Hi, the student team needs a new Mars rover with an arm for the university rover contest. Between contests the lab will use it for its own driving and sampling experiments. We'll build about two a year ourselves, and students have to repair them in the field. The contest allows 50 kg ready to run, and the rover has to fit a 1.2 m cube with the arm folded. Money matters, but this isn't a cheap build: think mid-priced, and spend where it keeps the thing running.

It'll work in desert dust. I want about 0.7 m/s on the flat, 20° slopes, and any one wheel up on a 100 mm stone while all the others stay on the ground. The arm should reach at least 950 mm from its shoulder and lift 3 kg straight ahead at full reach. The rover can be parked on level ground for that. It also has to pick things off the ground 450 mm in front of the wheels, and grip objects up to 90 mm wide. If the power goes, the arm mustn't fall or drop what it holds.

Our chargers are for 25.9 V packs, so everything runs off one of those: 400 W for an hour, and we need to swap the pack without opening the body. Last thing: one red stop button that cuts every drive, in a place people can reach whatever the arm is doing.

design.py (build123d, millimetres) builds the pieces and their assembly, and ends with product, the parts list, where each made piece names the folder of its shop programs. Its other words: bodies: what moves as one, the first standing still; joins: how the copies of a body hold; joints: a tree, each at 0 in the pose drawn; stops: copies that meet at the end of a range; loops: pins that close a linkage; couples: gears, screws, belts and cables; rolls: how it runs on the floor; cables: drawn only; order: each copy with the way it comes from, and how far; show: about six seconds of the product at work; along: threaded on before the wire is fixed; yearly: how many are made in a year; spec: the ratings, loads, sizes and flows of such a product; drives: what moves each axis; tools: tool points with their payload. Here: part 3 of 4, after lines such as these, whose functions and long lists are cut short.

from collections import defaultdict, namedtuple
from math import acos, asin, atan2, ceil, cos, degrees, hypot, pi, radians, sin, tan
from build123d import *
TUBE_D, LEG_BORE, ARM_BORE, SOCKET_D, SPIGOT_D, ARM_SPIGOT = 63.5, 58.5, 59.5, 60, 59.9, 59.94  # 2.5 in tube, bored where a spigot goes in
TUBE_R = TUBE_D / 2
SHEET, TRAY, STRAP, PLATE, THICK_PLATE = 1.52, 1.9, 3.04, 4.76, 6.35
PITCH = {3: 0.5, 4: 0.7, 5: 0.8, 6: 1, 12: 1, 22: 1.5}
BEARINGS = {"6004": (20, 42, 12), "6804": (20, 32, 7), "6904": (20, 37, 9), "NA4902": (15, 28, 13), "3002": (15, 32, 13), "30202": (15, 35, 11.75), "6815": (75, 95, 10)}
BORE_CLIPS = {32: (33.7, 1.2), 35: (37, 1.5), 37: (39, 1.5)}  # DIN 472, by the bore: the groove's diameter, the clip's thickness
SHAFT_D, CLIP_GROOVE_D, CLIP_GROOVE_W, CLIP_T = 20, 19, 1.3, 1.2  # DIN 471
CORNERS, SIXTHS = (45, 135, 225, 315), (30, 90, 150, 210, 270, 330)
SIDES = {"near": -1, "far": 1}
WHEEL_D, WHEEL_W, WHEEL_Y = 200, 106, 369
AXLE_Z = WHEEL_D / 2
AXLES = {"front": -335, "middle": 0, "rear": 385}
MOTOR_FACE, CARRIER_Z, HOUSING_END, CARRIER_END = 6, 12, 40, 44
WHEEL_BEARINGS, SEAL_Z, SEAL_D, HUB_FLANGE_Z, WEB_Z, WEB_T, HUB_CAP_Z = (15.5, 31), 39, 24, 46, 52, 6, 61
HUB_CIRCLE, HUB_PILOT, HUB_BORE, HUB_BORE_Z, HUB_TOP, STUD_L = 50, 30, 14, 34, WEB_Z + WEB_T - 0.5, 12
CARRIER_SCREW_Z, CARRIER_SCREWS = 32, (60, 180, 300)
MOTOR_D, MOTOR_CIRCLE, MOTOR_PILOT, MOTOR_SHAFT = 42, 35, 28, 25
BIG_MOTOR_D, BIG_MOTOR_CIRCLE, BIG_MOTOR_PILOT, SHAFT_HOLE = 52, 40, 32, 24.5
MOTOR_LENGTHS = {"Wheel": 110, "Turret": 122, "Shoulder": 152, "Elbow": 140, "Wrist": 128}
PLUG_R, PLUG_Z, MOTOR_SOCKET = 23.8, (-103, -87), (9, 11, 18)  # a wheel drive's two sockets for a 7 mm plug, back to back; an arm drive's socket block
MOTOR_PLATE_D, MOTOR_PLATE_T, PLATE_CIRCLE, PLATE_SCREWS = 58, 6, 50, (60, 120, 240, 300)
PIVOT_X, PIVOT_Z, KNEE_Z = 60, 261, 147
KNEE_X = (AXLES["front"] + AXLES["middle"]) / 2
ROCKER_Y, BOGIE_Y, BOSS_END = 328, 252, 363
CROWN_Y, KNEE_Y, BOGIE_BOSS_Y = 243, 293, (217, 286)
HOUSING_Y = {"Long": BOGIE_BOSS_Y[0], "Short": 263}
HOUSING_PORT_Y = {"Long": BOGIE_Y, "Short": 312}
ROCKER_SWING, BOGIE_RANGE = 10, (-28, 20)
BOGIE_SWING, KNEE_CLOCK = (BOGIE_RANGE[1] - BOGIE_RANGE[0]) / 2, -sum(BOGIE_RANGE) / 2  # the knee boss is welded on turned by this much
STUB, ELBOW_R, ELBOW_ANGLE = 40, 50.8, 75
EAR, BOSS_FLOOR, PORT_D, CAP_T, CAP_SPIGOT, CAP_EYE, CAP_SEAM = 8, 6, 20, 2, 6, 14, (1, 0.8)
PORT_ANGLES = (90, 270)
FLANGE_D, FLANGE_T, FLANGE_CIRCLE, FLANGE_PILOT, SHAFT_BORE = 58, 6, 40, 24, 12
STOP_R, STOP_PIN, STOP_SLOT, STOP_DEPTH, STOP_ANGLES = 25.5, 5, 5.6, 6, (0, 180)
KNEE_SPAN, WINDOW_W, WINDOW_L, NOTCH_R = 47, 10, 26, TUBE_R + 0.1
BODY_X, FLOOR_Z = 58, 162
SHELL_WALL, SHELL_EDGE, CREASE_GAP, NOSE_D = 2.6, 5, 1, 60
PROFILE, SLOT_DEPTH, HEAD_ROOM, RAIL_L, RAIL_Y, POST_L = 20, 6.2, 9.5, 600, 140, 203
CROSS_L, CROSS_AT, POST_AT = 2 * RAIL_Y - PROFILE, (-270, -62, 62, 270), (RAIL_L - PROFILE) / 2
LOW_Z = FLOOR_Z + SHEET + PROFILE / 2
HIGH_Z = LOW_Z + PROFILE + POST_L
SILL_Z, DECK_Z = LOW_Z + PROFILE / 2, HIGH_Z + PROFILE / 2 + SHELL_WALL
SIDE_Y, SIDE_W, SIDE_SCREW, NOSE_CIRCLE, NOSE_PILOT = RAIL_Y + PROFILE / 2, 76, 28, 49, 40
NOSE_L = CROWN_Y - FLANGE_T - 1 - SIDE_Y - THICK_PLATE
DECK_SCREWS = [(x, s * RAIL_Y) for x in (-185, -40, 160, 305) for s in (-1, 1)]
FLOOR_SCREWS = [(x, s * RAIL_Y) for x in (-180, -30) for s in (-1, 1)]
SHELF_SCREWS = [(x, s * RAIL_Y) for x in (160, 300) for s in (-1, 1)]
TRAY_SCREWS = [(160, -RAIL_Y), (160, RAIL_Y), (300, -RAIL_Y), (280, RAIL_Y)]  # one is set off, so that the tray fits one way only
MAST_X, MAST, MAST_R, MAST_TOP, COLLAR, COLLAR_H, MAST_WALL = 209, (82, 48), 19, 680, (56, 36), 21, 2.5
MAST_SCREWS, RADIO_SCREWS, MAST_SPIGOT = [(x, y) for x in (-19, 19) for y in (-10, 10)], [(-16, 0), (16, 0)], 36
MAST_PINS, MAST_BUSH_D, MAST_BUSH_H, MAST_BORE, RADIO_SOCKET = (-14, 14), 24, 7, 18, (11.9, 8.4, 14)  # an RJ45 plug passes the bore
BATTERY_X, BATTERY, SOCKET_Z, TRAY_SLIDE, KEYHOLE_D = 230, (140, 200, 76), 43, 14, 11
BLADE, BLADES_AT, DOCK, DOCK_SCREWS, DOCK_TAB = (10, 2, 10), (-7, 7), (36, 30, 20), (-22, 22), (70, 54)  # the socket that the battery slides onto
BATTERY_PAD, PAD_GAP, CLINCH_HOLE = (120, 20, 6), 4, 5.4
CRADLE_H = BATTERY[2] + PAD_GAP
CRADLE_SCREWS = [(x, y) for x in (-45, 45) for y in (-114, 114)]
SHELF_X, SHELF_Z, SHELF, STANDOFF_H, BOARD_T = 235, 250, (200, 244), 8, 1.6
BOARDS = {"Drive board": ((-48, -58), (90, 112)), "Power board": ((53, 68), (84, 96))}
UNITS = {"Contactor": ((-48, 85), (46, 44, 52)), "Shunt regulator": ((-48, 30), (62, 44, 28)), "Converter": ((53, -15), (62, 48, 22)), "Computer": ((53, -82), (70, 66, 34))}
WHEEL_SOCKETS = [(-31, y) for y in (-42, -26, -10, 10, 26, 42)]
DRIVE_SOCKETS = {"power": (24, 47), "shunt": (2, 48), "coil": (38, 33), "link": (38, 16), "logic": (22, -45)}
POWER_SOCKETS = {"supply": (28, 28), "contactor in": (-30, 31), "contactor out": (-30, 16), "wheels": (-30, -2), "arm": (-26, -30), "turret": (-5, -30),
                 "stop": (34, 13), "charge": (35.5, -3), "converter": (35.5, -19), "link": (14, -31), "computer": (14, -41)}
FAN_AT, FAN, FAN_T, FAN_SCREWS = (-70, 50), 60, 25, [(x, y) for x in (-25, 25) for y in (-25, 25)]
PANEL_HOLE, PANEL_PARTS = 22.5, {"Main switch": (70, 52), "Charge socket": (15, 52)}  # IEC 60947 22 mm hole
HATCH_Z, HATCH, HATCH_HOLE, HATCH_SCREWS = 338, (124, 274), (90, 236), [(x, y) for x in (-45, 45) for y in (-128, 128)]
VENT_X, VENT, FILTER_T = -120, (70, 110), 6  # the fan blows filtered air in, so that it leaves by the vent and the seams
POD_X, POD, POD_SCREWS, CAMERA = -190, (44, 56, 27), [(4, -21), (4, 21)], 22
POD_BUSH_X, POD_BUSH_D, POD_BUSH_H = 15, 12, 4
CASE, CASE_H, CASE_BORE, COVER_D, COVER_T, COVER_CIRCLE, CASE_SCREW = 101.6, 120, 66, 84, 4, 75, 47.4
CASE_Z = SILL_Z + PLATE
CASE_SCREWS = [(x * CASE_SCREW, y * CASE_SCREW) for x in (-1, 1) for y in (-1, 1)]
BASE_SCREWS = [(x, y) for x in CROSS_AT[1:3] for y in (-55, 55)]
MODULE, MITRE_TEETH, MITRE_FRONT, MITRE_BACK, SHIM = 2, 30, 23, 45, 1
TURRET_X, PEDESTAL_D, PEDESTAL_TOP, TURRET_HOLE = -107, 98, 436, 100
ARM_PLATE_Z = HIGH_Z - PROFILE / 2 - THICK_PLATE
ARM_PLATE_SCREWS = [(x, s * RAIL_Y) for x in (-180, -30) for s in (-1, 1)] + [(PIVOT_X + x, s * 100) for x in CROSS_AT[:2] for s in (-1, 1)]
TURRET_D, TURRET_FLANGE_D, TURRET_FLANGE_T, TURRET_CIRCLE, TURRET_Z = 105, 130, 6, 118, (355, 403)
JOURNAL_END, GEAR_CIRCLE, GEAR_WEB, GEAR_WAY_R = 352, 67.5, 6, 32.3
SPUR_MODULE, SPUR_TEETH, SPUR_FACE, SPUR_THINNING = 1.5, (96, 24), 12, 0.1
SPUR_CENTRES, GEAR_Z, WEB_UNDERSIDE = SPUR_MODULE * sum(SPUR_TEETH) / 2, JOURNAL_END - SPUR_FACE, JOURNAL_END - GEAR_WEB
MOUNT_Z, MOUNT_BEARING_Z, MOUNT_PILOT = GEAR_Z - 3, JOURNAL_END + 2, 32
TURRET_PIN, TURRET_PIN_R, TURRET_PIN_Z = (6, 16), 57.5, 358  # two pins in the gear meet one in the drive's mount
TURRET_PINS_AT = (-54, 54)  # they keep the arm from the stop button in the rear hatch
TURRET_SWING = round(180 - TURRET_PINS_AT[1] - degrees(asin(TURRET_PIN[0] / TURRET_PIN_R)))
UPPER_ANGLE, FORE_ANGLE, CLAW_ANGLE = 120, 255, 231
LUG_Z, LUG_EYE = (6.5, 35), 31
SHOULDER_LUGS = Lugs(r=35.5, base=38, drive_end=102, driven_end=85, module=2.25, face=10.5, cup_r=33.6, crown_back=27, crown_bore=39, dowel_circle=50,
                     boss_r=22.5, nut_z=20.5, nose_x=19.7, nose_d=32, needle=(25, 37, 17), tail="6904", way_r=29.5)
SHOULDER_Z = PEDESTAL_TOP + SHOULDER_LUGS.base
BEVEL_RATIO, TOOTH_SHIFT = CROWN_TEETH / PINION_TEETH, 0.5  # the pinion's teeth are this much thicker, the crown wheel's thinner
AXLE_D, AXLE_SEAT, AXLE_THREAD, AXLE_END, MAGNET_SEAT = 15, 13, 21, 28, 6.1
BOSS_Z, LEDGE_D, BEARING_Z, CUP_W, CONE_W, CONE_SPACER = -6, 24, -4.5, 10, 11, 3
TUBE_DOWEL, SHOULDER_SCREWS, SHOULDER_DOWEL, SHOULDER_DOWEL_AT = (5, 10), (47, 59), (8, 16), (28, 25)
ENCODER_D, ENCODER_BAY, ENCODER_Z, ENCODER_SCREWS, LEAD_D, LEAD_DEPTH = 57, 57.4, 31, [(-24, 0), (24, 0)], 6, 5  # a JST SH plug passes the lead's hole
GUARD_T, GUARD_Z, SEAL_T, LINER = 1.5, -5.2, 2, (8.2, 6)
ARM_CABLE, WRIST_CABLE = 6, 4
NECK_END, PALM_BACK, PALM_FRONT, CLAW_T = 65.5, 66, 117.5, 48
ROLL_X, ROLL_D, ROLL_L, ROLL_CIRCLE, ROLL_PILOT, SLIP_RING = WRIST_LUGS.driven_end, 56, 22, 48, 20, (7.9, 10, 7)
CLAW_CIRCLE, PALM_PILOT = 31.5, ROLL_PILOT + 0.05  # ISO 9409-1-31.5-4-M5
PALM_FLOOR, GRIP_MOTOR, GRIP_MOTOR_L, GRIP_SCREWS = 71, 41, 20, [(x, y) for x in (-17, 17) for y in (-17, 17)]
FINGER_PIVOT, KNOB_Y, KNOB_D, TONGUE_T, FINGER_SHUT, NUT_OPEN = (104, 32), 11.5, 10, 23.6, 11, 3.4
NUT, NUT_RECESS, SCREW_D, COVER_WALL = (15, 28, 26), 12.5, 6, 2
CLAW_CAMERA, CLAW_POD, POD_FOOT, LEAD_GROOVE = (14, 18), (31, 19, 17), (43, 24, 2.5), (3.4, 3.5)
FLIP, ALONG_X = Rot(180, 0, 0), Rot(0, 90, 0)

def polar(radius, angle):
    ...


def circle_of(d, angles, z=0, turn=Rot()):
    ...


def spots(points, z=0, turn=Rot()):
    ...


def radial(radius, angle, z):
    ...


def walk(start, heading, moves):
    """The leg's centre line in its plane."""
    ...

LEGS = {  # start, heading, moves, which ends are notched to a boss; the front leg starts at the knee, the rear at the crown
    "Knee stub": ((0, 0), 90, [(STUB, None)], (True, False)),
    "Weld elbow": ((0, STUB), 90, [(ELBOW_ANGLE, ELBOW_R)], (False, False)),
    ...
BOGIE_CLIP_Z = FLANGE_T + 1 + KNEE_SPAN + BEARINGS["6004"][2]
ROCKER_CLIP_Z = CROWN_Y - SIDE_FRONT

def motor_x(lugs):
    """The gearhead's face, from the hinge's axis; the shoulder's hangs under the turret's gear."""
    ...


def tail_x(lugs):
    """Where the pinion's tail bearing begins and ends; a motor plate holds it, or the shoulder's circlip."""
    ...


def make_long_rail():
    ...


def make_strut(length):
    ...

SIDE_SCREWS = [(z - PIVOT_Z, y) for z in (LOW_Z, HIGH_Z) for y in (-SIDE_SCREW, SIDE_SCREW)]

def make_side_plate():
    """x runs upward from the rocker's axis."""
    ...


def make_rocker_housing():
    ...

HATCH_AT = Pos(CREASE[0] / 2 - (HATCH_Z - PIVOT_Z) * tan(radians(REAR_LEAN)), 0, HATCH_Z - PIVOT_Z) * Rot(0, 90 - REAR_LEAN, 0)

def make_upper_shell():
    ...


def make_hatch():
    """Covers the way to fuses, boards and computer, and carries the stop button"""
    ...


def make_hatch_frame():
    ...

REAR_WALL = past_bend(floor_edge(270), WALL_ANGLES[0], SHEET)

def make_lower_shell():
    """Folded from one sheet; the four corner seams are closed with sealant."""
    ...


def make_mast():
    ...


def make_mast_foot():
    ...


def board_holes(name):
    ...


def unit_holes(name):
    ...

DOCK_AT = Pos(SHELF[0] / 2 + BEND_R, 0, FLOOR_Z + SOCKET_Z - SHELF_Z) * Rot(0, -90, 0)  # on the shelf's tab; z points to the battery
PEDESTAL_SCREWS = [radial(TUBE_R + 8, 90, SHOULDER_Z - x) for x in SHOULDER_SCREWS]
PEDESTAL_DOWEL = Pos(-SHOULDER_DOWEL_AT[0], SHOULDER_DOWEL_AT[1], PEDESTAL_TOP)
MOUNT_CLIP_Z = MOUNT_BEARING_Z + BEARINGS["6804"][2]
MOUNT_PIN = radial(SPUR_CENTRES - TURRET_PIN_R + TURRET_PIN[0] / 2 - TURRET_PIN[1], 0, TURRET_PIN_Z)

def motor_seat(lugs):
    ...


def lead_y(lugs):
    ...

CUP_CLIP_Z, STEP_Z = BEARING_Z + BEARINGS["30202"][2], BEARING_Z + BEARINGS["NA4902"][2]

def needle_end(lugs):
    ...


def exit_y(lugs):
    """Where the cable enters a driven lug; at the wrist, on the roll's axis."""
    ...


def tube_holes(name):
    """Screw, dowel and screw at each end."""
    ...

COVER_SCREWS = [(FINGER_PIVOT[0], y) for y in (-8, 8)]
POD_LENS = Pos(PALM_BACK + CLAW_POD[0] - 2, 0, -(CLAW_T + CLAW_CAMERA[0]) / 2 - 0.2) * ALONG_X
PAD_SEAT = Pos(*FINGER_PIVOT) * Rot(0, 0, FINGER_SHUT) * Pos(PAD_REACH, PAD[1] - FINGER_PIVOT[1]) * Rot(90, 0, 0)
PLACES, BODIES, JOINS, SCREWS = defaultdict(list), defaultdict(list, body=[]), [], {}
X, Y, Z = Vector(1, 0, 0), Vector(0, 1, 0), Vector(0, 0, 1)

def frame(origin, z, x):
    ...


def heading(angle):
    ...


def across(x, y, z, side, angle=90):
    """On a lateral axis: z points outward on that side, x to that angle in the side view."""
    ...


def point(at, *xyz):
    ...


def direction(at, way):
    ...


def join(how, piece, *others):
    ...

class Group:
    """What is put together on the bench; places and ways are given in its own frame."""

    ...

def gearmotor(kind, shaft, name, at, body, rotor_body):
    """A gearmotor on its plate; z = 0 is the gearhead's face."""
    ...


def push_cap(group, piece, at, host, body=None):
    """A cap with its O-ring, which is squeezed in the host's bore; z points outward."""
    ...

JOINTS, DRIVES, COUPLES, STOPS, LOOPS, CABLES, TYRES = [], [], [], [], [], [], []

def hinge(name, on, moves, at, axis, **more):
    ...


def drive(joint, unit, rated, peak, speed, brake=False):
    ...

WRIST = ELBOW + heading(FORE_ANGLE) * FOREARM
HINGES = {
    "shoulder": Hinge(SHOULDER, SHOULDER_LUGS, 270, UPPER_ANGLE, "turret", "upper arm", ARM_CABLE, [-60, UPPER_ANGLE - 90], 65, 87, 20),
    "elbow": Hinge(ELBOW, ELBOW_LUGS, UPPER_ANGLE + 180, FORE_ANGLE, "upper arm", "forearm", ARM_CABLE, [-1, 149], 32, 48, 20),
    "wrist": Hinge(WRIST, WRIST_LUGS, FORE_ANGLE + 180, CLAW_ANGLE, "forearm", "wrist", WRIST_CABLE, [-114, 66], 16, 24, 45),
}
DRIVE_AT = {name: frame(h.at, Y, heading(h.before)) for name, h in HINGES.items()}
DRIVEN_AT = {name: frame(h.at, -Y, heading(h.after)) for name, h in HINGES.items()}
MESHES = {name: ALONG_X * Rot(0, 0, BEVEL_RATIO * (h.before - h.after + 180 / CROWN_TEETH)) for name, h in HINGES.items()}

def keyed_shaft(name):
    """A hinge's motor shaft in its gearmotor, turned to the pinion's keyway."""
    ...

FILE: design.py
# All screws and the axles' nuts go in with thread-locker; gears, lead screw and O-rings are greased.
rover = Group("rover")

# ---------------------------------------------------------------- frame: every slot nut is slid into its rail first
SIDE_PLATES = {side: across(PIVOT_X, SIDE_Y, PIVOT_Z, side) for side in SIDES.values()}
SLOT_SCREWS = {  # on the profile's face: thread, places
    "deck": (4, spots(DECK_SCREWS, HIGH_Z + PROFILE / 2)),
    "floor": (5, spots(FLOOR_SCREWS, LOW_Z - PROFILE / 2, FLIP)),
    "belly": (5, spots(TRAY_SCREWS, LOW_Z - PROFILE / 2, FLIP)),
    "shelf": (5, spots(SHELF_SCREWS, SILL_Z)),
    "case": (5, spots([(PIVOT_X + x, y) for x, y in BASE_SCREWS], SILL_Z)),
    "arm plate": (5, spots(ARM_PLATE_SCREWS, HIGH_Z - PROFILE / 2, FLIP)),
    **{side: (5, [at * place for place in spots(SIDE_SCREWS)]) for side, at in SIDE_PLATES.items()},
}


def rail(name, piece, at, length):
    group = Group(name, at)
    group.put(piece)
    nuts = [(d, at.inverse() * place) for d, places in SLOT_SCREWS.values() for place in places]
    for d, place in sorted(nuts, key=lambda nut: nut[1].position.X):
        x, y, z = place.position
        if abs(x) < length / 2 and hypot(y, z) < PROFILE / 2 + 0.1:
            group.put(f"Slot nut M{d}", frame(place.position, direction(place, Z), X), X, length / 2 - x + 10)
    return group


def screw_to_rails(group, name, kind, length, thickness, washer=0):
    d, places = SLOT_SCREWS[name]
    seats = [group.at.inverse() * place * Pos(0, 0, thickness) for place in places]
    if washer:
        group.put_all(f"Washer M{d}", seats, Vector(direction(seats[0], Z)), 10)
    group.screws(kind, d, length, [seat * Pos(0, 0, washer) for seat in seats])


def ladder(group, z, crosses, turns):
    group.fit(rail(f"{group.name} near rail", "Long rail", Pos(PIVOT_X, -RAIL_Y, z) * turns[0], RAIL_L))
    for k, x in enumerate(crosses):
        group.fit(rail(f"{group.name} cross rail {k + 1}", "Cross rail", Pos(PIVOT_X + x, 0, z) * Rot(0, 0, 90), CROSS_L), Y, 10)
    group.fit(rail(f"{group.name} far rail", "Long rail", Pos(PIVOT_X, RAIL_Y, z) * turns[1], RAIL_L), Y, 10)
    group.screws("Cap", 5, 25, [across(PIVOT_X + x, SIDE_Y - SLOT_DEPTH, z, side) for side in SIDES.values() for x in crosses])


POSTS = [(PIVOT_X + x, side * RAIL_Y) for x in (-POST_AT, POST_AT) for side in SIDES.values()]
base = Group("base frame")
ladder(base, LOW_Z, CROSS_AT, (Rot(), Rot(0, 0, 180)))
base.put_all("Post", spots(POSTS, SILL_Z + POST_L / 2, ALONG_X), Z, 10)
base.screws("Cap", 5, 25, spots(POSTS, LOW_Z - PROFILE / 2 + SLOT_DEPTH, FLIP))
rover.fit(base)

# ---------------------------------------------------------------- differential
APEX = Vector(PIVOT_X, 0, PIVOT_Z)
case = Group("differential", Pos(APEX))
case.put("Gear case", Pos(0, 0, CASE_Z - PIVOT_Z))
case.put("Case base", Pos(0, 0, SILL_Z - PIVOT_Z), -Z, 10)
case.screws("Cap", 4, 12, spots(CASE_SCREWS, SILL_Z - PIVOT_Z, FLIP))
idler = Group("idler", case.at * frame((0, 0, 0), X, Y), "idler")
IDLER_GEAR = idler.put("Mitre gear")
join("press", idler.put("Idler bush", way=Z, travel=24), IDLER_GEAR)
idler.put("Idler post", way=Z, travel=28, body="body")
case.fit(idler, X, 36)
case.screws("Cap", 4, 10, [frame((0, 0, 0), X, Y) * place for place in circle_of(COVER_CIRCLE, CORNERS, CASE / 2 + COVER_T)])
SIDE_GEARS = {}
for word, side in SIDES.items():
    at = across(0, 0, 0, side)
    gear = Group(f"{word} side gear", case.at * at, f"{word} rocker")
    SIDE_GEARS[side] = gear.put("Side gear")
    gear.put("Shim", Pos(0, 0, MITRE_BACK), Z, 5)  # picked to take up the frame's width
    cover = Group(f"{word} bearing cover", gear.at)
    cover.bearing("6004", Pos(0, 0, MITRE_BACK + SHIM), -Z, 22, cover.put("Bearing cover"), gear.body)
    cover.fit(gear, -Z, 12)
    case.fit(cover, Y * side, 36)
    case.screws("Cap", 4, 10, [at * place for place in circle_of(COVER_CIRCLE, CORNERS, CASE / 2 + COVER_T)])
rover.fit(case, Z, 240)
screw_to_rails(rover, "case", "Cap", 10, PLATE)

# ---------------------------------------------------------------- electronics shelf
shelf = Group("electronics", Pos(SHELF_X, 0, SHELF_Z))
SHELF_PIECE = shelf.put("Electronics shelf")
join("press", SHELF_PIECE, *shelf.put_all("Standoff", [Pos(*at) * place for name, (at, _) in BOARDS.items() for place in spots(board_holes(name))], -Z, STANDOFF_H + 2))
join("press", SHELF_PIECE, *shelf.put_all("Clinch nut", [Pos(*at) * place for name, (at, _) in UNITS.items() for place in spots(unit_holes(name), 0, FLIP)], -Z, 5))
join("press", SHELF_PIECE, *shelf.put_all("Clinch nut", [DOCK_AT * Pos(0, y, -TRAY) * FLIP for y in DOCK_SCREWS], X, 5))
shelf.put("Battery socket", DOCK_AT, -X, 10)
shelf.screws("Cap", 4, 8, [DOCK_AT * Pos(0, y, 3) for y in DOCK_SCREWS])
for name, (at, _) in UNITS.items():
    shelf.put(name, Pos(*at, TRAY), Z, 60)
    shelf.screws("Cap", 4, 8, [Pos(*at) * place for place in spots(unit_holes(name), TRAY + 3)])
for name, (at, _) in BOARDS.items():
    shelf.put(name, Pos(*at, STANDOFF_H), Z, 60)
    shelf.screws("Cap", 3, 6, [Pos(*at) * place for place in spots(board_holes(name), STANDOFF_H + BOARD_T)])
rover.fit(shelf, Z, 220)
screw_to_rails(rover, "shelf", "Button", 8, TRAY, 1)

# ---------------------------------------------------------------- deck frame with the turret
deck = Group("deck frame")
ladder(deck, HIGH_Z, CROSS_AT[:3], (Rot(0, 180, 0), FLIP))
turret = Group("turret", Pos(TURRET_X, 0))
TURRET_HOUSING = turret.put("Turret housing")
journals = [turret.bearing("6815", Pos(0, 0, z), way, 12, TURRET_HOUSING, "turret") for z, way in ((TURRET_Z[0], -Z), (TURRET_Z[1] - BEARINGS["6815"][2], Z))]
join("glue", turret.put("Felt ring", Pos(0, 0, TURRET_Z[1]), Z, 5), TURRET_HOUSING)
PEDESTAL = turret.put("Pedestal", way=Z, travel=58, body="turret")
join("press", PEDESTAL, *journals, turret.put("Shoulder dowel", PEDESTAL_DOWEL * Pos(0, 0, -SHOULDER_DOWEL[1] / 2), Z, 12, "turret"))
turret.put("Arm plate", Pos(0, 0, ARM_PLATE_Z), -Z, 40)
turret.screws("Cap", 5, 12, circle_of(TURRET_CIRCLE, SIXTHS, ARM_PLATE_Z + THICK_PLATE + TURRET_FLANGE_T))
mount = Group("turret mount", Pos(TURRET_X - SPUR_CENTRES, 0))
TURRET_MOUNT = mount.put("Turret mount")
mount.bearing("6804", Pos(0, 0, MOUNT_BEARING_Z), -Z, 26, TURRET_MOUNT, "turret pinion")
TURRET_PINS = [mount.put("Turret pin", MOUNT_PIN, X, 12)]
turret.fit(mount, -Z, 50)
turret.screws("Countersunk", 4, 16, [Pos(-SPUR_CENTRES, 0) * place for place in circle_of(PLATE_CIRCLE, CORNERS, ARM_PLATE_Z + THICK_PLATE)])
gear = Group("turret gear", turret.at, "turret")
TURRET_GEAR, SHOULDER_MOTOR_AT = gear.put("Turret gear"), Pos(0, 0, WEB_UNDERSIDE)
TURRET_PINS += gear.put_all("Turret pin", circle_of(2 * TURRET_PIN_R, TURRET_PINS_AT, WEB_UNDERSIDE), Z, 10)
join("press", TURRET_MOUNT, TURRET_PINS[0])
join("press", TURRET_GEAR, *TURRET_PINS[1:])
join("glue", gear.put("Cable liner", Pos(GEAR_WAY_R, 0, WEB_UNDERSIDE) * FLIP, -Z, 14), TURRET_GEAR)
SHOULDER_MOTOR = gear.step([gear.place("Shoulder gearmotor", SHOULDER_MOTOR_AT),
                            gear.place("Shoulder motor shaft", SHOULDER_MOTOR_AT * keyed_shaft("shoulder"), "shoulder pinion")], -Z, MOTOR_SHAFT + 8)
gear.screws("Countersunk", 5, 12, circle_of(BIG_MOTOR_CIRCLE, CORNERS, JOURNAL_END))
turret.fit(gear, -Z, 40)
turret.screws("Cap", 4, 14, circle_of(GEAR_CIRCLE, SIXTHS, WEB_UNDERSIDE, FLIP), "turret")
PINION_AT, IN_MESH = Pos(-SPUR_CENTRES, 0), Rot(0, 0, 180 / SPUR_TEETH[1])
TURRET_PINION = turret.put("Turret pinion", PINION_AT * IN_MESH, -Z, 32, "turret pinion")
join("snap", turret.put("Circlip 20", PINION_AT * Pos(0, 0, MOUNT_CLIP_Z), Z, 30, "turret pinion"), TURRET_PINION)
motor, TURRET_MOTOR = gearmotor("Turret", IN_MESH, "turret motor", mount.at * Pos(0, 0, MOUNT_Z - MOTOR_PLATE_T), "body", "turret pinion")
turret.fit(motor, -Z, MOTOR_SHAFT)
turret.screws("Cap", 4, 14, [PINION_AT * place for place in circle_of(PLATE_CIRCLE, PLATE_SCREWS, MOUNT_Z - MOTOR_PLATE_T, FLIP)])
deck.fit(turret, -Z, 70)
screw_to_rails(deck, "arm plate", "Cap", 12, THICK_PLATE)
rover.fit(deck, Z, 200)
rover.screws("Cap", 5, 25, spots(POSTS, HIGH_Z + PROFILE / 2 - SLOT_DEPTH))
hinge("turret", "body", "turret", (TURRET_X, 0, PEDESTAL_TOP), Z, range=[-TURRET_SWING, TURRET_SWING])
hinge("turret pinion", "body", "turret pinion", (TURRET_X - SPUR_CENTRES, 0, GEAR_Z), Z)
STOPS += [{"joint": "turret", "at": a, "between": [pin, TURRET_PINS[0]]} for a, pin in zip((-TURRET_SWING, TURRET_SWING), TURRET_PINS[1:])]
COUPLES.append({"follows": "turret pinion", "drive": "turret", "ratio": -SPUR_TEETH[0] / SPUR_TEETH[1], "between": [TURRET_PINION, TURRET_GEAR]})
drive("turret", TURRET_MOTOR, 24, 30, 30, True)  # at the driver's current limits

# ---------------------------------------------------------------- rocker bearings, lower shell, battery
ROCKER_HOUSINGS = {}
for word, side in SIDES.items():
    block = Group(f"{word} bearing block", SIDE_PLATES[side] * Pos(0, 0, THICK_PLATE))
    ROCKER_HOUSINGS[side] = block.put("Rocker housing")
    block.bearing("6004", Pos(0, 0, NOSE_L - BEARINGS["6004"][2]), Z, 14, ROCKER_HOUSINGS[side], f"{word} rocker")
    block.put("Side plate", Pos(0, 0, -THICK_PLATE), -Z, 8)
    block.screws("Cap", 5, 16, circle_of(NOSE_CIRCLE, CORNERS, -THICK_PLATE, FLIP))
    rover.fit(block, Y * side, 20)
    screw_to_rails(rover, side, "Button", 12, THICK_PLATE)

tub = Group("lower shell", Pos(BODY_X, 0, FLOOR_Z))
LOWER_SHELL = tub.put("Lower shell")
INWARD = Vector(direction(REAR_WALL, Z))
tub.put("Fan filter", REAR_WALL * Pos(*FAN_AT, SHEET), INWARD, 40)
tub.put("Fan", REAR_WALL * Pos(*FAN_AT, SHEET + FILTER_T), INWARD, 40)
tub.screws("Button", 4, 16, [REAR_WALL * Pos(*FAN_AT) * place for place in spots(FAN_SCREWS, 0, FLIP)])
for name, at in PANEL_PARTS.items():
    tub.put(name, REAR_WALL * Pos(*at) * FLIP, -INWARD, 36)
    tub.put("Panel nut", REAR_WALL * Pos(*at, SHEET), INWARD, 36)
join("glue", tub.put("Air filter", Pos(VENT_X - BODY_X, 0, SHEET), Z, 110), LOWER_SHELL)
pod = Group("camera", Pos(POD_X, 0, FLOOR_Z))
join("press", pod.put("Camera pod"), *pod.put_all("Insert M4", spots(POD_SCREWS), Z, 8))  # all inserts are knurled and melted in
pod.put("Camera", Pos(-POD[0] / 2 + 7.3, 0, -CAMERA / 2 - 0.3) * Rot(0, -90, 0), Z, 25)
tub.fit(pod, -Z, 10)
tub.screws("Button", 4, 8, spots([(POD_X - BODY_X + x, y) for x, y in POD_SCREWS], SHEET))
rover.fit(tub, -Z, 110)
screw_to_rails(rover, "floor", "Button", 8, SHEET, 1)

pack = Group("battery", Pos(BATTERY_X, 0, FLOOR_Z))
pack.put("Belly tray", Pos(0, 0, -STRAP))
pack.put("Battery", way=Z, travel=10)
cradle = Group("cradle", pack.at)
CRADLE = cradle.put("Battery cradle", Pos(0, 0, CRADLE_H))
join("press", CRADLE, *cradle.put_all("Clinch nut", spots(CRADLE_SCREWS, SHEET), Z, 5))
join("glue", CRADLE, *cradle.put_all("Battery pad", [Pos(0, side * (BATTERY[1] / 2 - 17), CRADLE_H - BATTERY_PAD[2]) for side in SIDES.values()], -Z, CRADLE_H))
pack.fit(cradle, Z, CRADLE_H + 4)
pack.screws("Button", 4, 8, spots(CRADLE_SCREWS, -STRAP, FLIP))
rover.fit(pack)
rover.by_path(-X * TRAY_SLIDE, -Z * (CRADLE_H + 10))
screw_to_rails(rover, "belly", "Button", 10, SHEET + STRAP)


# ---------------------------------------------------------------- legs and wheels
def wheel_drive(leg, name, at, body):
    """Slides a drive unit into its motor housing, and bolts the wheel on."""
    unit, outward = Group(f"{name} drive", at, body), Vector(direction(at, Z))
    upright = frame(at.position, outward, Z)
    spin = at.inverse() * upright
    carrier = unit.put("Bearing carrier")
    journals = [unit.bearing("6804", Pos(0, 0, z), way, 16, carrier, name) for z, way in zip(WHEEL_BEARINGS, (-Z, Z))]
    join("press", unit.put("Lip seal", Pos(0, 0, SEAL_Z), Z, 8), carrier)
    hub = unit.put("Hub", spin, Z, 34, name)
    join("press", hub, *journals)
    join("snap", unit.put("Circlip 20", Pos(0, 0, WHEEL_BEARINGS[0] - CLIP_T), -Z, 6, name), hub)
    motor, pair = gearmotor("Wheel", spin, f"{name} motor", at * Pos(0, 0, MOTOR_FACE), body, name)
    unit.fit(motor, -Z, MOTOR_SHAFT)
    unit.screws("Cap", 4, 14, circle_of(PLATE_CIRCLE, PLATE_SCREWS, MOTOR_FACE, FLIP))
    leg.fit(unit, outward, HOUSING_END - MOTOR_FACE + MOTOR_LENGTHS["Wheel"] + 4)
    leg.screws("Button", 4, 8, [at * radial(TUBE_R, a, CARRIER_SCREW_Z) for a in CARRIER_SCREWS], body)
    tyre = leg.put("Wheel", upright, outward, 62, name)
    leg.screws("Button", 4, 12, [upright * place for place in circle_of(HUB_CIRCLE, SIXTHS, WEB_Z + WEB_T)], name)
    push_cap(leg, "Hub cap", at, hub, name)
    hinge(name, body, name, at.position, -Y)
    drive(name, pair, 4, 10, 480, True)
    TYRES.append([name, tyre])


def leg_end(name):
    """The angle at which a leg leaves its last boss."""
    way = walk(*LEGS[name][:3])[-1] % 1
    return degrees(atan2(-way.Y, -way.X))


HOUSING_ANGLES = {"front": 180 - leg_end("Bogie leg"), "middle": leg_end("Bogie leg"), "rear": leg_end("Rear leg")}


def weld_on(group, chain, last):
    """TIG welds each piece to the one before it; the seams are dressed and polished."""
    for piece, place, way in chain:
        name = group.put(piece, place, way, 40)
        join("weld", name, last)
        last = name
    return last


def line_ports(group, host, at, angles, outward):
    """Grommets go in through the tube's mouth, once it is welded."""
    for angle in angles:
        place = at * Rot(0, 0, angle)
        join("snap", group.put("Port grommet", place), host)
        group.by_path(Vector(direction(place, -X)) * 8, outward * 60)


def flange_on(group, piece, at):
    """Screws a flanged shaft, with its stop pins, to the boss whose floor lies at z = 0."""
    inward = Vector(direction(at, Z))
    shaft = group.put(piece, at, inward, 10)
    stops = group.put_all("Stop pin", [at * place for place in circle_of(2 * STOP_R, STOP_ANGLES)], inward, 14)
    join("glue", shaft, *stops)
    group.screws("Cap", 5, 12, [at * place for place in circle_of(FLANGE_CIRCLE, SIXTHS, -BOSS_FLOOR, FLIP)])
    return shaft, stops[0]

def wheel_cable(word, side, axle, lane):
    """Drawn from the drive board through shaft, pin and legs by its 7 mm round plug, before the drive goes in; lane: its place in the shaft's bore."""
    rocker, bogie, out, bend = f"{word} rocker", f"{word} bogie", Y * side, 17
    crown, knee, hub = Vector(PIVOT_X, side * ROCKER_Y, PIVOT_Z), Vector(KNEE_X, side * ROCKER_Y, KNEE_Z), Vector(AXLES[axle], 0, AXLE_Z)
    up_leg, offset = heading(HOUSING_ANGLES[axle]), heading(lane) * 2.7

    def along(name, origin, part, mirrored=1, edge=0):
        line = walk(*LEGS[name][:3])[edge]
        (x, z, _), (dx, dz, _) = line @ part, line % part
        return origin + Vector(mirrored * x, 0, z), Vector(mirrored * dx, 0, dz)

    def from_motor(body, kind, socket_z, toward):
        """The lead is plugged into the socket that faces the housing's port."""
        port, turn = HOUSING_PORT_Y[kind] + 2 * toward, bend - 3
        return [(body, hub + up_leg * PLUG_R + out * y, out * toward) for y in (WHEEL_Y + MOTOR_FACE + socket_z, port - toward * turn)] + [(body, hub + up_leg * (PLUG_R + turn) + out * port, up_leg)]

    if axle == "rear":
        way = from_motor(rocker, "Short", PLUG_Z[1], 1)
        way += [(rocker, at, -to) for at, to in (along("Rear leg", crown, 0.5, edge=1), along("Rear leg", crown, 0.6))]
        fore = -1
    else:
        fore = 1 if axle == "front" else -1
        centre, beside = Vector(KNEE_X, side * BOGIE_Y, KNEE_Z), X * -2.35 * fore
        way = from_motor(bogie, "Long", PLUG_Z[0], -1)
        at, to = along("Bogie leg", centre, 0.5, -fore)
        way += [(bogie, at, -to), (bogie, centre + beside - X * fore * bend, X * fore), (bogie, centre + beside + out * bend, out), (bogie, knee + beside - out * (bend + 3), out),
                (rocker, knee + beside - out * 3 + Z * bend, Z), (rocker, knee + beside + Z * (STUB + 4), Z)]
        way += [(rocker, at + out * 3 * fore, to) for at, to in (along("Front leg", knee, 0), along("Front leg", knee, 0.6))]
        fore = 1
    centre = APEX + offset + out * (4 + offset.Z)
    x, y = WHEEL_SOCKETS[list(AXLES).index(axle) + 3 * (side > 0)]
    socket = on_board("Drive board", (x, y))
    way += [(rocker, crown + offset - X * fore * (bend + 16), X * fore), (rocker, crown + offset - X * fore * bend, X * fore), (rocker, crown + offset - out * bend, -out),
            (rocker, centre + out * 15, -out), ("body", centre + Z * 15, Z), ("body", centre + Z * 58, Z),
            ("body", Vector(110, (centre.Y + socket.Y) / 2, 352 + offset.Z), Vector(90, socket.Y - centre.Y, 0)), ("body", socket + Z * 35, -Z), ("body", socket, -Z)]
    cable(4.5, *way)


def on_board(name, at):
    return Vector(SHELF_X + BOARDS[name][0][0] + at[0], BOARDS[name][0][1] + at[1], SHELF_Z + STANDOFF_H + BOARD_T)


def cable(d, *through, finish="black rubber"):
    CABLES.append({"d": d, "finish": finish, "through": [[body, [round(v, 2) for v in at], [round(v, 4) for v in Vector(way).normalized()]] for body, at, way in through]})


for word, side in SIDES.items():
    out, rocker, bogie = Y * side, f"{word} rocker", f"{word} bogie"
    stations = {axle: across(x, WHEEL_Y, AXLE_Z, side, HOUSING_ANGLES[axle]) for axle, x in AXLES.items()}
    front, rear = frame((KNEE_X, side * ROCKER_Y, KNEE_Z), -Y, X), frame((PIVOT_X, side * ROCKER_Y, PIVOT_Z), -Y, X)
    crown, knee, pivot = across(PIVOT_X, CROWN_Y, PIVOT_Z, side), across(KNEE_X, KNEE_Y, KNEE_Z, side, 90 + KNEE_CLOCK), across(KNEE_X, BOGIE_BOSS_Y[1], KNEE_Z, side)

    leg = Group(f"{word} leg", body=rocker)
    boss = leg.put("Crown boss", crown)
    knee_boss = weld_on(leg, [("Front leg", front, -X), ("Weld elbow", front, -X), ("Knee stub", front, -Z), ("Knee boss", knee, -Z)], boss)
    housing = weld_on(leg, [("Rear leg", rear, X), ("Short motor housing", stations["rear"], -heading(HOUSING_ANGLES["rear"]))], boss)
    line_ports(leg, boss, crown * Pos(0, 0, ROCKER_Y - CROWN_Y), PORT_ANGLES, out)
    line_ports(leg, housing, stations["rear"] * Pos(0, 0, HOUSING_PORT_Y["Short"] - WHEEL_Y), [0], -out)
    shaft, stop = flange_on(leg, "Rocker shaft", crown * FLIP)
    caps = [("End cap", across(AXLES["rear"], HOUSING_Y["Short"], AXLE_Z, side) * FLIP, housing, rocker),
            ("Pivot cap", crown * Pos(0, 0, BOSS_END - CROWN_Y), boss, rocker), ("Pivot cap", knee * Pos(0, 0, BOSS_END - KNEE_Y), knee_boss, rocker)]
    for z, way in ((0, -out), (KNEE_SPAN, out)):
        leg.bearing("6004", knee * Pos(0, 0, z), way, 30, knee_boss, bogie)
    STOPS += [{"joint": rocker, "at": a, "between": [stop, ROCKER_HOUSINGS[side]]} for a in (-ROCKER_SWING, ROCKER_SWING)]
    # The ground sets both joints: they swing freely, and rest where the wheels stand
    hinge(rocker, "body", rocker, crown.position, Y, range=[-ROCKER_SWING, ROCKER_SWING], holds_by="load")
    hinge(bogie, rocker, bogie, knee.position, Y, range=list(BOGIE_RANGE), holds_by="load")

    truck = Group(f"{word} bogie", body=bogie)
    boss = truck.put("Bogie boss", pivot * FLIP)
    housings = [weld_on(truck, [("Bogie leg", frame((KNEE_X, side * BOGIE_Y, KNEE_Z), Y * -way, X * way), X * way),
                                ("Long motor housing", stations[axle], -heading(HOUSING_ANGLES[axle]))], boss) for axle, way in (("front", -1), ("middle", 1))]
    line_ports(truck, boss, across(KNEE_X, BOGIE_Y, KNEE_Z, side), PORT_ANGLES, -out)
    for axle, housing in zip(AXLES, housings):
        line_ports(truck, housing, stations[axle] * Pos(0, 0, HOUSING_PORT_Y["Long"] - WHEEL_Y), [0], -out)
    pin, stop = flange_on(truck, "Bogie pin", pivot)
    ends = [(AXLES["front"], HOUSING_Y["Long"], AXLE_Z), (AXLES["middle"], HOUSING_Y["Long"], AXLE_Z), (KNEE_X, BOGIE_BOSS_Y[0], KNEE_Z)]
    caps += [("End cap", across(*end, side) * FLIP, tube, bogie) for end, tube in zip(ends, [*housings, boss])]
    leg.fit(truck, -out, 200)
    join("snap", leg.put("Circlip 20", pivot * Pos(0, 0, BOGIE_CLIP_Z), out, 20, bogie), pin)
    STOPS += [{"joint": bogie, "at": a, "between": [stop, knee_boss]} for a in BOGIE_RANGE]
    for (axle, at), lane in zip(stations.items(), (210, 90, 330)):
        wheel_drive(leg, f"{word} {axle} wheel", at, rocker if axle == "rear" else bogie)
        wheel_cable(word, side, axle, lane)
    for cap in caps:
        push_cap(leg, *cap)

    rover.fit(leg, out, 235)
    join("snap", rover.put("Retaining washer", crown * FLIP * Pos(0, 0, ROCKER_CLIP_Z) * Rot(0, 0, 90), Z, 180, rocker), shaft)

hinge("idler", "body", "idler", APEX, X)
COUPLES += [{"follows": "idler", "drive": "near rocker", "ratio": 1, "between": [IDLER_GEAR, SIDE_GEARS[-1]]},
            {"follows": "far rocker", "drive": "idler", "ratio": -1, "between": [SIDE_GEARS[1], IDLER_GEAR]}]
lid = Group("case lid", Pos(PIVOT_X, 0, CASE_Z + CASE_H))
join("snap", lid.put("Case lid"), lid.put("Grommet", way=Z, travel=8))
rover.fit(lid, Z, 110)
rover.screws("Cap", 4, 10, [lid.at * place for place in spots(CASE_SCREWS, TRAY)])

# ---------------------------------------------------------------- upper shell and mast
mast = Group("mast", Pos(MAST_X, 0, DECK_Z))
MAST_SIDE = [Pos(x, 0, COLLAR_H + MAST_SPIGOT / 2) * Rot(-90, 0, 0) for x in MAST_PINS]
join("press", mast.put("Mast foot"), *mast.put_all("Insert M4", spots(MAST_SCREWS, 0, FLIP), -Z, 8),
     *mast.put_all("Insert M3", [place * Pos(0, 0, MAST[1] / 2 - MAST_WALL - 0.25) for place in MAST_SIDE], Y, 8))
mast.put("Radio", Pos(0, 0, COLLAR_H + MAST_SPIGOT), Z, 10)
mast.screws("Cap", 3, 12, spots(RADIO_SCREWS, COLLAR_H + MAST_SPIGOT - 6, FLIP))
mast.put("Mast", Pos(0, 0, COLLAR_H), Z, 230)
mast.screws("Button", 3, 8, [place * Pos(0, 0, MAST[1] / 2) for place in MAST_SIDE])
hood = Group("upper shell")
UPPER_SHELL = hood.put("Upper shell", Pos(BODY_X, 0, PIVOT_Z))
hood.fit(mast, Z, 10)
join("glue", hood.put("Mast plate", Pos(MAST_X, 0, DECK_Z - SHELL_WALL - STRAP), -Z, 150), UPPER_SHELL)
hood.screws("Button", 4, 12, [Pos(MAST_X, 0) * place for place in spots(MAST_SCREWS, DECK_Z - SHELL_WALL - STRAP, FLIP)])
HATCH_PLACE = Pos(BODY_X, 0, PIVOT_Z) * HATCH_AT
OUTWARD = Vector(direction(HATCH_PLACE, Z))
backing = Group("hatch frame", HATCH_PLACE * Pos(0, 0, -SHELL_WALL - TRAY))
HATCH_FRAME = backing.put("Hatch frame")
join("press", HATCH_FRAME, *backing.put_all("Clinch nut", spots(HATCH_SCREWS, 0, FLIP), -Z, 5))
hood.fit(backing, -OUTWARD, 20)
join("glue", HATCH_FRAME, UPPER_SHELL)
rover.fit(hood, Z, 190)
screw_to_rails(rover, "deck", "Button", 8, SHELL_WALL)
hatch = Group("hatch", HATCH_PLACE)
hatch.put("Hatch")
hatch.put("Stop button", Pos(0, 0, SHEET), Z, 36)
hatch.put("Panel nut", FLIP, -Z, 36)
rover.fit(hatch, OUTWARD, 36)
rover.screws("Button", 4, 10, [HATCH_PLACE * place for place in spots(HATCH_SCREWS, SHEET)])

# ---------------------------------------------------------------- arm
def drive_half(name):
    """The lug before a hinge, with bearings, pinion and guard, and beyond the shoulder its gearmotor."""
    h, at, mesh = HINGES[name], DRIVE_AT[name], MESHES[name]
    lugs, group, rotor, word = h.lugs, Group(f"{name} drive", at, h.on), f"{name} pinion", "Shoulder " * (name == "shoulder")
    lug = group.put(f"{name.capitalize()} drive lug")
    if word:  # the spacer is ground to give the bearings their preload
        clip = BORE_CLIPS[BEARINGS["30202"][1]][1]
        join("snap", group.put("Circlip 35", Pos(0, 0, CUP_CLIP_Z), Z, 32), lug)
        group.bearing("30202", Pos(0, 0, CUP_CLIP_Z) * FLIP, -Z, 40, lug, h.moves)
        group.put("Cone spacer", Pos(0, 0, BEARING_Z + CONE_W), Z, 32, h.moves)
        group.bearing("30202", Pos(0, 0, CUP_CLIP_Z + clip), Z, 32, lug, h.moves)
    else:
        for size, z in (("NA4902", BEARING_Z), ("3002", STEP_Z)):
            group.bearing(size, Pos(0, 0, z), Z, 42, lug, h.moves)
        join("snap", group.put("Circlip 32", Pos(0, 0, lugs.nut_z), Z, 20), lug)
    # The pinion goes in first; a sleeve over its shank presses the needle bearing down onto its shoulder; spacer and tail bearing follow.
    (start, stop), pinion = tail_x(lugs), group.put(f"{name.capitalize()} pinion shaft", mesh, X, lugs.drive_end, rotor)
    join("press", group.put(f"{word}needle bearing".capitalize(), mesh * Pos(0, 0, lugs.base + 1), X, motor_x(lugs) - lugs.base), lug)
    group.put(f"{name.capitalize()} bearing spacer", mesh * Pos(0, 0, needle_end(lugs)), X, motor_x(lugs) - needle_end(lugs))
    join("press", group.bearing(lugs.tail, mesh * Pos(0, 0, start), X, motor_x(lugs) - start, lug, rotor), pinion)
    join("glue", group.put("Cable liner", Pos(lugs.base, -lugs.way_r) * Rot(0, -90, 0), -X, LINER[1] + 2), lug)
    guard = Group(f"{name} guard", at, h.on)
    cover = guard.put(f"{word}gear guard".capitalize())
    join("glue", cover, lug, guard.put(f"{word}gear seal".capitalize(), Pos(0, 0, GUARD_Z - SEAL_T), -Z, 5))
    group.fit(guard, -Z, 40)
    if word:
        join("snap", group.put("Circlip 37", mesh * Pos(0, 0, stop), X, motor_x(lugs) - stop), lug)
        unit = SHOULDER_MOTOR
    else:
        motor, unit = gearmotor(name.capitalize(), keyed_shaft(name), f"{name} motor", at * motor_seat(lugs), h.on, rotor)
        group.fit(motor, X, MOTOR_SHAFT)
        group.screws("Cap", 4, 14, [motor_seat(lugs) * place for place in circle_of(PLATE_CIRCLE, PLATE_SCREWS, 0, FLIP)])
    hinge(name, h.on, h.moves, h.at, Y, range=h.range)
    hinge(rotor, h.on, rotor, h.at, heading(h.before))
    drive(name, unit, h.rated, h.peak, h.speed, True)
    return group, lug, pinion


def driven_half(name, pinion):
    """The lug after a hinge, with its crown wheel."""
    h = HINGES[name]
    lugs, group = h.lugs, Group(h.moves, DRIVEN_AT[name], h.moves)
    lug = group.put(f"{name.capitalize()} lug")
    if name == "shoulder":
        STOPS.append({"joint": name, "at": h.range[1], "between": [lug, PEDESTAL]})
    dowels = group.put_all("Crown dowel", circle_of(lugs.dowel_circle, CORNERS, lugs.crown_back - 5), -Z, 56)
    crown = group.put("Shoulder crown wheel" if name == "shoulder" else "Crown wheel", way=-Z, travel=56)
    join("press", lug, *dowels)
    join("glue", crown, lug, *dowels)  # retaining compound; the dowels carry the torque
    join("snap", group.put(f"Cable grommet {h.cable}", Pos(lugs.base, exit_y(lugs)) * ALONG_X, X, lugs.driven_end - lugs.base + 4), lug)
    COUPLES.append({"follows": f"{name} pinion", "drive": name, "ratio": BEVEL_RATIO, "between": [pinion, crown]})
    return group, lug


def close_hinge(name, link):
    """The next link comes on from the near side; the axle and its nut clamp it to the bearings."""
    at, h = DRIVE_AT[name], HINGES[name]
    rover.fit(link, -Y, 72)
    axle = Group(f"{name} axle", at, h.moves)
    pin = axle.put("Hinge axle")
    join("glue", axle.put("Encoder magnet", Pos(0, 0, AXLE_END - 2.5), Z, 5), pin)
    rover.fit(axle, -Y, 66)
    rover.put("Axle nut", at * Pos(0, 0, h.lugs.nut_z), Y, 20, h.moves)
    rover.put("Encoder board", at * Pos(0, 0, ENCODER_Z + BOARD_T) * FLIP, Y, 10, h.on)
    rover.put("Encoder cap", at * Pos(0, 0, ENCODER_Z + BOARD_T), Y, 10, h.on)
    rover.screws("Countersunk", 3, 10, [at * place for place in spots(ENCODER_SCREWS, LUG_Z[1])], h.on)


def pin_tube(group, at, holes, lug, body):
    """A dowel clocks a lug in its tube, and two screws draw them together."""
    first, dowel, last = [at * ALONG_X * place for place in holes]
    join("press", group.put("Tube dowel", dowel * Pos(0, 0, ARM_SPIGOT / 2 + 1 - TUBE_R), Vector(direction(dowel, Z)), 14, body), lug)
    group.screws("Button", 5, 8, [first, last], body)


def motor_end(name):
    return motor_x(HINGES[name].lugs) + MOTOR_LENGTHS[name.capitalize()]


module, lug, pinion = drive_half("shoulder")
rover.fit(module, Z, motor_x(SHOULDER_LUGS) - SHOULDER_LUGS.base + 4)
rover.screws("Cap", 5, 16, [turret.at * place for place in PEDESTAL_SCREWS], "turret")
for name, tube, following in (("shoulder", "Upper arm tube", "elbow"), ("elbow", "Forearm tube", "wrist")):
    (link, lug), (first_end, last_end), lugs = driven_half(name, pinion), tube_holes(tube), HINGES[name].lugs
    join("glue", link.put(tube, ALONG_X, X, lugs.driven_end - lugs.base + 4), lug)
    pin_tube(link, Location(), first_end, lug, link.body)
    close_hinge(name, link)
    module, lug, pinion = drive_half(following)
    rover.fit(module, heading(HINGES[name].after), motor_end(following) - HINGES[following].lugs.base + 4)
    pin_tube(rover, link.at, last_end, lug, link.body)

# ---------------------------------------------------------------- neck and claw
hand, WRIST_LUG = driven_half("wrist", pinion)
ROLL_AT, GRIP_AT = Pos(ROLL_X, 0) * ALONG_X, Pos(PALM_FLOOR, 0) * ALONG_X
roll = Group("roll drive", hand.at * ROLL_AT, "wrist")
ROLL_UNIT = roll.step([roll.place("Roll actuator"), roll.place("Roll output", body="palm")])
for half, host in zip(roll.step([roll.place("Slip ring"), roll.place("Slip ring rotor", Pos(0, 0, SLIP_RING[1] + 0.1), "palm")], -Z, 20), ROLL_UNIT):
    join("glue", half, host)
hand.fit(roll, X, 10)
hand.screws("Cap", 3, 25, [ROLL_AT * place for place in circle_of(ROLL_CIRCLE, CORNERS, ROLL_L - 3)])
join("glue", hand.put("Neck", ALONG_X, X, 36), WRIST_LUG)
PALM = hand.put("Palm", way=X, travel=10, body="palm")
hand.screws("Countersunk", 5, 12, [GRIP_AT * place for place in circle_of(CLAW_CIRCLE, CORNERS)], "palm")
GRIP_UNIT = hand.step([hand.place("Grip actuator", GRIP_AT, "palm"), hand.place("Grip spindle", GRIP_AT, "claw screw")], X, 50)
hand.screws("Cap", 3, 20, [GRIP_AT * place for place in spots(GRIP_SCREWS, GRIP_MOTOR_L - 4)], "palm")
jaws = Group("jaws", hand.at, "claw nut")
CLAW_NUT = jaws.put("Claw nut", Pos(FINGER_PIVOT[0], 0))
FINGERS = {"lower finger": Rot(), "upper finger": FLIP}
for name, turn in FINGERS.items():
    finger = Group(name, hand.at * turn, name)
    join("glue", finger.put("Finger"), finger.put("Finger pad", PAD_SEAT, -Y, 5))
    jaws.fit(finger, Vector(direction(turn, Y)), 12)
hand.fit(jaws, X, 26)
join("press", PALM, *hand.step([hand.place("Finger pin", Pos(FINGER_PIVOT[0], s * FINGER_PIVOT[1], 1.8 - CLAW_T / 2) * FLIP, "palm") for s in (-1, 1)], -Z, 44))
STOP_NUT = hand.put("Stop nut", Pos(FINGER_PIVOT[0] + NUT[0] / 2, 0) * ALONG_X, X, 10, "claw screw")
join("glue", STOP_NUT, GRIP_UNIT[1])
cover = Group("palm cover", hand.at, "palm")
join("press", cover.put("Palm cover"), *cover.put_all("Insert M3", spots(COVER_SCREWS, -GRIP_MOTOR / 2, FLIP), -Z, 6))
hand.fit(cover, X, 30)
pod = Group("claw camera", hand.at, "palm")
join("glue", pod.put("Claw pod"), pod.put("Claw camera", POD_LENS))
pod.by_path(-X * 5, Z * 20)
hand.fit(pod, -Z, 10)
hand.screws("Button", 3, 10, spots(COVER_SCREWS, -CLAW_T / 2 - POD_FOOT[2], FLIP), "palm")
close_hinge("wrist", hand)

CLAW_AXIS = [round(v, 6) for v in heading(CLAW_ANGLE)]
CLAW_OPEN, CLAW_SHUT = [round(360 * travel / PITCH[SCREW_D]) for travel in (-NUT_OPEN, (FINGER_PIVOT[1] - KNOB_Y) * sin(radians(FINGER_SHUT)))]
hinge("wrist roll", "wrist", "palm", WRIST, CLAW_AXIS, range=[-180, 180])
hinge("claw", "palm", "claw screw", WRIST, CLAW_AXIS, range=[CLAW_OPEN, CLAW_SHUT])
JOINTS.append({"name": "claw nut", "type": "slide", "on": "palm", "moves": "claw nut", "at": point(hand.at, FINGER_PIVOT[0], 0, 0), "axis": CLAW_AXIS})
STOPS.append({"joint": "claw nut", "at": NUT_OPEN, "between": [STOP_NUT, CLAW_NUT]})
COUPLES.append({"follows": "claw nut", "drive": "claw", "ratio": -PITCH[SCREW_D] / 360, "between": [CLAW_NUT, GRIP_UNIT[1]]})
for name, turn in FINGERS.items():
    hinge(name, "palm", name, point(hand.at * turn, *FINGER_PIVOT, 0), Y)
    LOOPS.append({"type": "slot", "between": ["claw nut", name], "at": point(hand.at * turn, FINGER_PIVOT[0], KNOB_Y, 0), "axis": [0, 1, 0], "along": direction(hand.at, Y)})
drive("wrist roll", ROLL_UNIT, 5, 11, 60)
drive("claw", GRIP_UNIT, 0.8, 1, 400)  # 90 N at the pads, 115 N at the driver's current limit; the screw locks itself


# ---------------------------------------------------------------- cables of the arm: power and CAN run from drive to drive
def on(body, at, xyz, way):
    return body, point(at, *xyz), direction(at, Vector(way))


def coil(body, at, d, r, start, end):
    """Two turns about the link's axis, from x = start to x = end; both ends lie on -y and run along the axis."""
    way, bend = 1 if end > start else -1, 3.3 * d
    ramp, rise = degrees(bend / r), end - start - 2 * way * bend
    turns = [ramp + (720 - 2 * ramp) * k / 12 for k in range(13)]
    slope = rise / radians(720 - 2 * ramp) / r
    return [on(body, at, (start, -r, 0), X * way), *[on(body, at, (start + way * bend + rise * k / 12, *polar(r, 180 + a)), (slope, *polar(1, 270 + a))) for k, a in enumerate(turns)],
            on(body, at, (end, -r, 0), X * way)]


# Each hinge's cable is a spiral cord round its gearmotor. Its straight tail slides through the liner, and winds onto the gear guard as the hinge folds.
for name, following in (("shoulder", "elbow"), ("elbow", "wrist"), ("wrist", None)):
    h, here, there = HINGES[name], DRIVE_AT[name], DRIVEN_AT[name]
    lugs, d, motor_r = h.lugs, h.cable, (BIG_MOTOR_D if name == "shoulder" else MOTOR_D) / 2
    socket, spiral_r, bend = motor_end(name) - MOTOR_SOCKET[2] - 2, motor_r + 2.2 + d / 2, 3.1 * d
    r = max(lugs.way_r, lugs.boss_r + GUARD_T + d / 2 + 0.2)
    tail = motor_x(lugs) + r * radians(-h.range[0])
    way = coil(h.on, here, d, spiral_r, socket, tail) + [on(h.on, here, (motor_x(lugs) - GEAR_WEB, -spiral_r, 0), -X)] * (name == "shoulder")
    way += [on(h.on, here, (x, -lugs.way_r, -1), -X) for x in (lugs.drive_end - 10, lugs.base - 2)]
    leaves = degrees(asin((exit_y(lugs) - bend) / (r + bend)))  # where it bends away from the guard, to the grommet
    wrap = (h.after - h.before) % 360 - 90 + leaves
    way += [on(h.on, here, (*polar(r, -90 - a), 0), (*polar(1, 180 - a), 0)) for a in range(0, round(wrap) - 15, 45)]
    way += [on(h.moves, there, (*polar(r, leaves), 0), (*polar(1, leaves + 90), 0))]
    way += [on(h.moves, there, (x, exit_y(lugs), 0), X) for x in ((r + bend) * cos(radians(leaves)), min(lugs.driven_end, lugs.base + 20))]
    if following:  # with length to spare, to plug the next drive in before it slides into the tube
        way += coil(h.moves, there, d, MOTOR_D / 2 + 0.2 + d / 2, lugs.driven_end + 12, (HINGES[following].at - h.at).length - motor_end(following) + 2)
    cable(d, *way)
    y = lead_y(lugs)  # the encoder's lead lies under the spiral
    cable(2, on(h.on, here, (0, -10, ENCODER_Z - 2), -Y), on(h.on, here, (0, y + 5, ENCODER_Z - 2), -Y), *[on(h.on, here, (0, y - 1.2, z), -Z) for z in (ENCODER_Z - 8.2, LUG_Z[0] + 3)],
          on(h.on, here, (6.5, y - 1.2, 3), X), *[on(h.on, here, (x, -lugs.way_r, 3), X) for x in (lugs.base - 4, lugs.drive_end)], on(h.on, here, (motor_x(lugs) + 2, 1 - spiral_r, 3.2), X),
          *[on(h.on, here, (x, -motor_r - 1, 3.5), X) for x in (motor_x(lugs) + 14, socket)])
# Behind the roll actuator the wrist's cable branches to its terminals and to the slip ring, which feeds claw and camera.
ROTOR_END, GROOVE_X, LENS = ROLL_X + sum(SLIP_RING[1:]), PALM_BACK + LEAD_GROOVE[1] - 1, POD_LENS.position
cable(1.5, *[on("wrist", hand.at, (ROLL_X - 0.75, y, 0), Y) for y in (2, 14)])
cable(2.5, *[on("palm", hand.at, (x, 2.4, 0), X) for x in (ROTOR_END, PALM_FLOOR)])
cable(2, *[on("palm", hand.at, (x, 0, 2.8), X) for x in (ROTOR_END, GROOVE_X - 6)], *[on("palm", hand.at, (GROOVE_X, 0, z), -Z) for z in (-3.2, LENS.Z + 6)],
      *[on("palm", hand.at, (x, 0, LENS.Z), X) for x in (GROOVE_X + 6, LENS.X - CLAW_CAMERA[1])])


# ---------------------------------------------------------------- cables in the body
def on_unit(name, y=0):
    (x0, y0), (_, _, height) = UNITS[name]
    return Vector(SHELF_X + x0, y0 + y, SHELF_Z + TRAY + height + (10 if name == "Contactor" and y else 0))


def arch(d, start, end, top, finish="black rubber"):
    """Between two sockets that face upward."""
    middle = (start + end) / 2
    cable(d, ("body", start, Z), ("body", (middle.X, middle.Y, top), (end.X - start.X, end.Y - start.Y, 0)), ("body", end, -Z), finish=finish)


def inside_rear(at, depth):
    return Vector(point(tub.at * REAR_WALL, *at, depth))


POWER = {name: on_board("Power board", at) for name, at in POWER_SOCKETS.items()}
DRIVE = {name: on_board("Drive board", at) for name, at in DRIVE_SOCKETS.items()}
SWITCH, DOCK_SIDE = inside_rear(PANEL_PARTS["Main switch"], 32), Vector(point(shelf.at * DOCK_AT, 0, 0, DOCK[0] - 12))
cable(5.5, ("body", DOCK_SIDE - Y * DOCK[1] / 2, -Y), ("body", (316, -48, 208), -Y), ("body", (340, -70, 224), X), ("body", SWITCH, -INWARD), finish="red rubber")
cable(5.5, ("body", SWITCH + Vector(4, 9, 0), Y), ("body", (368, -40, 258), Z), ("body", (352, 35, 312), (-0.3, 1, 0.3)), ("body", POWER["supply"] + Vector(-3.6, 0, 38), -Z),
      ("body", POWER["supply"] - X * 3.6, -Z), finish="red rubber")
cable(5.5, ("body", DOCK_SIDE + Y * DOCK[1] / 2, Y), ("body", (316, 62, 208), Y), ("body", (336, 92, 216), (1, 0.3, 0.4)), ("body", (358, 96, 250), Z), ("body", (358, 96, 290), Z),
      ("body", (339, 96, 309), -X), ("body", POWER["supply"] + Vector(3.6, 0, 30), -Z), ("body", POWER["supply"] + X * 3.6, -Z))
cable(4, ("body", inside_rear(PANEL_PARTS["Charge socket"], 32), INWARD), ("body", (352, -12, 248), Z), ("body", (345, 40, 296), (-0.4, 1, 0.2)), ("body", POWER["charge"] + Z * 22, -Z),
      ("body", POWER["charge"], -Z), finish="red rubber")
for side, name in zip(SIDES.values(), ("contactor out", "contactor in")):
    arch(5, POWER[name], on_unit("Contactor", side * 11), 345, "red rubber")
arch(3, DRIVE["coil"], on_unit("Contactor"), 335)
arch(3, DRIVE["link"], POWER["link"], 302)
arch(4, DRIVE["shunt"], on_unit("Shunt regulator"), 304, "red rubber")
for side, top, finish in ((1, 314, "red rubber"), (-1, 306, "black rubber")):
    arch(4, POWER["wheels"] + X * side * 3.6, DRIVE["power"] + X * side * 3.6, top, finish)
arch(4, POWER["converter"], on_unit("Converter", 6), 310, "red rubber")
arch(4, on_unit("Converter", -6), on_unit("Computer", 18), 310, "red rubber")
arch(3, POWER["computer"], on_unit("Computer", 12), 325)
USB = DRIVE["logic"] + Z * 5
cable(4, ("body", USB, -Y), ("body", USB - Y * 20, -Y), ("body", USB + Vector(12, -40, 25), Z), ("body", USB + Vector(50, -25, 55), X), ("body", on_unit("Computer", -12), -Z))
cable(3, ("body", POWER["stop"], Z), ("body", (318, 70, 340), (-0.5, -1, 0.5)), ("body", (270, 20, 360), (-0.3, -1, 0)), ("body", (310, -8, 330), (1, 0.2, -0.3)),  # long enough to lay the hatch aside
      ("body", point(HATCH_PLACE, 0, 0, SHEET - 32), OUTWARD))
# The arm's cable lies under the shoulder's gearmotor in a flat spiral, which winds up and opens as the turret turns.
SHOULDER_FOOT = Vector(TURRET_X + BIG_MOTOR_D / 2 + 3.2, 0, SHOULDER_Z - motor_end("shoulder") + 2)
SPIRAL = [("body" if k < 7 else "turret", (TURRET_X + polar(60 - 2.3 * k, a)[0], polar(60 - 2.3 * k, a)[1], SHOULDER_FOOT.Z - 20), (*polar(1, a + 94), 0)) for k, a in enumerate(range(90, 680, 45))]
cable(ARM_CABLE, ("body", POWER["arm"], Z), ("body", (215, 60, 372), (-1, 0.2, 0)), ("body", (60, 90, 330), (-1, 0, -0.5)), ("body", (-30, 75, 215), (-1, -0.3, -1)), *SPIRAL, ("turret", SHOULDER_FOOT, Z))
TURRET_FOOT = Vector(TURRET_X - SPUR_CENTRES, 0, MOUNT_Z - MOTOR_PLATE_T - MOTOR_LENGTHS["Turret"])
cable(5, ("body", POWER["turret"], Z), ("body", (215, 68, 372), (-1, 0.2, 0)), ("body", (60, 100, 330), (-1, 0, -0.5)), ("body", (-100, 100, 225), (-1, -0.1, -0.2)),
      ("body", TURRET_FOOT + Vector(0, MOTOR_D / 2, 10), -Y))
cable(5, ("body", on_unit("Computer", 6), Z), ("body", (250, -42, 350), (-1, 1, 0.6)), ("body", (MAST_X, 0, DECK_Z - MAST_BUSH_H - 8), Z), ("body", (MAST_X, 0, DECK_Z + COLLAR_H + MAST_SPIGOT + RADIO_SOCKET[2]), Z))
cable(3, ("body", on_unit("Computer", -18), Z), ("body", (230, -108, 335), -X), ("body", (60, -100, 310), (-1, 0, -0.6)), ("body", (-135, -80, 205), (-1, 0.4, -0.2)),
      ("body", (POD_X + POD_BUSH_X, 0, FLOOR_Z + 8), -Z), ("body", (POD_X + POD_BUSH_X, 0, FLOOR_Z - 1), -Z), ("body", (POD_X + 7.3, 0, FLOOR_Z - 10), -X))
cable(2.5, ("body", on_unit("Converter", 12), Z), ("body", (345, 30, 290), (1, 0.6, -0.4)), ("body", inside_rear((FAN_AT[0], FAN_AT[1] + FAN / 2), 20), -Z))

def copies(name, piece):
    return [place * piece for place in PLACES[name]]


if __name__ == "__main__":
    assembly = Compound(children=[
        *copies("Long rail", make_long_rail()),  # Long rail
        *copies("Cross rail", make_strut(CROSS_L)),  # Cross rail
        *copies("Post", make_strut(POST_L)),  # Post
        *copies("Side plate", make_side_plate()),  # Side plate
        *copies("Rocker housing", make_rocker_housing()),  # Rocker housing
        *copies("Lower shell", make_lower_shell()),  # Lower shell
        *copies("Upper shell", make_upper_shell()),  # Upper shell
        *copies("Hatch", make_hatch()),  # Hatch
        *copies("Hatch frame", make_hatch_frame()),  # Hatch frame
        *copies("Mast", make_mast()),  # Mast
        *copies("Mast foot", make_mast_foot()),  # Mast foot
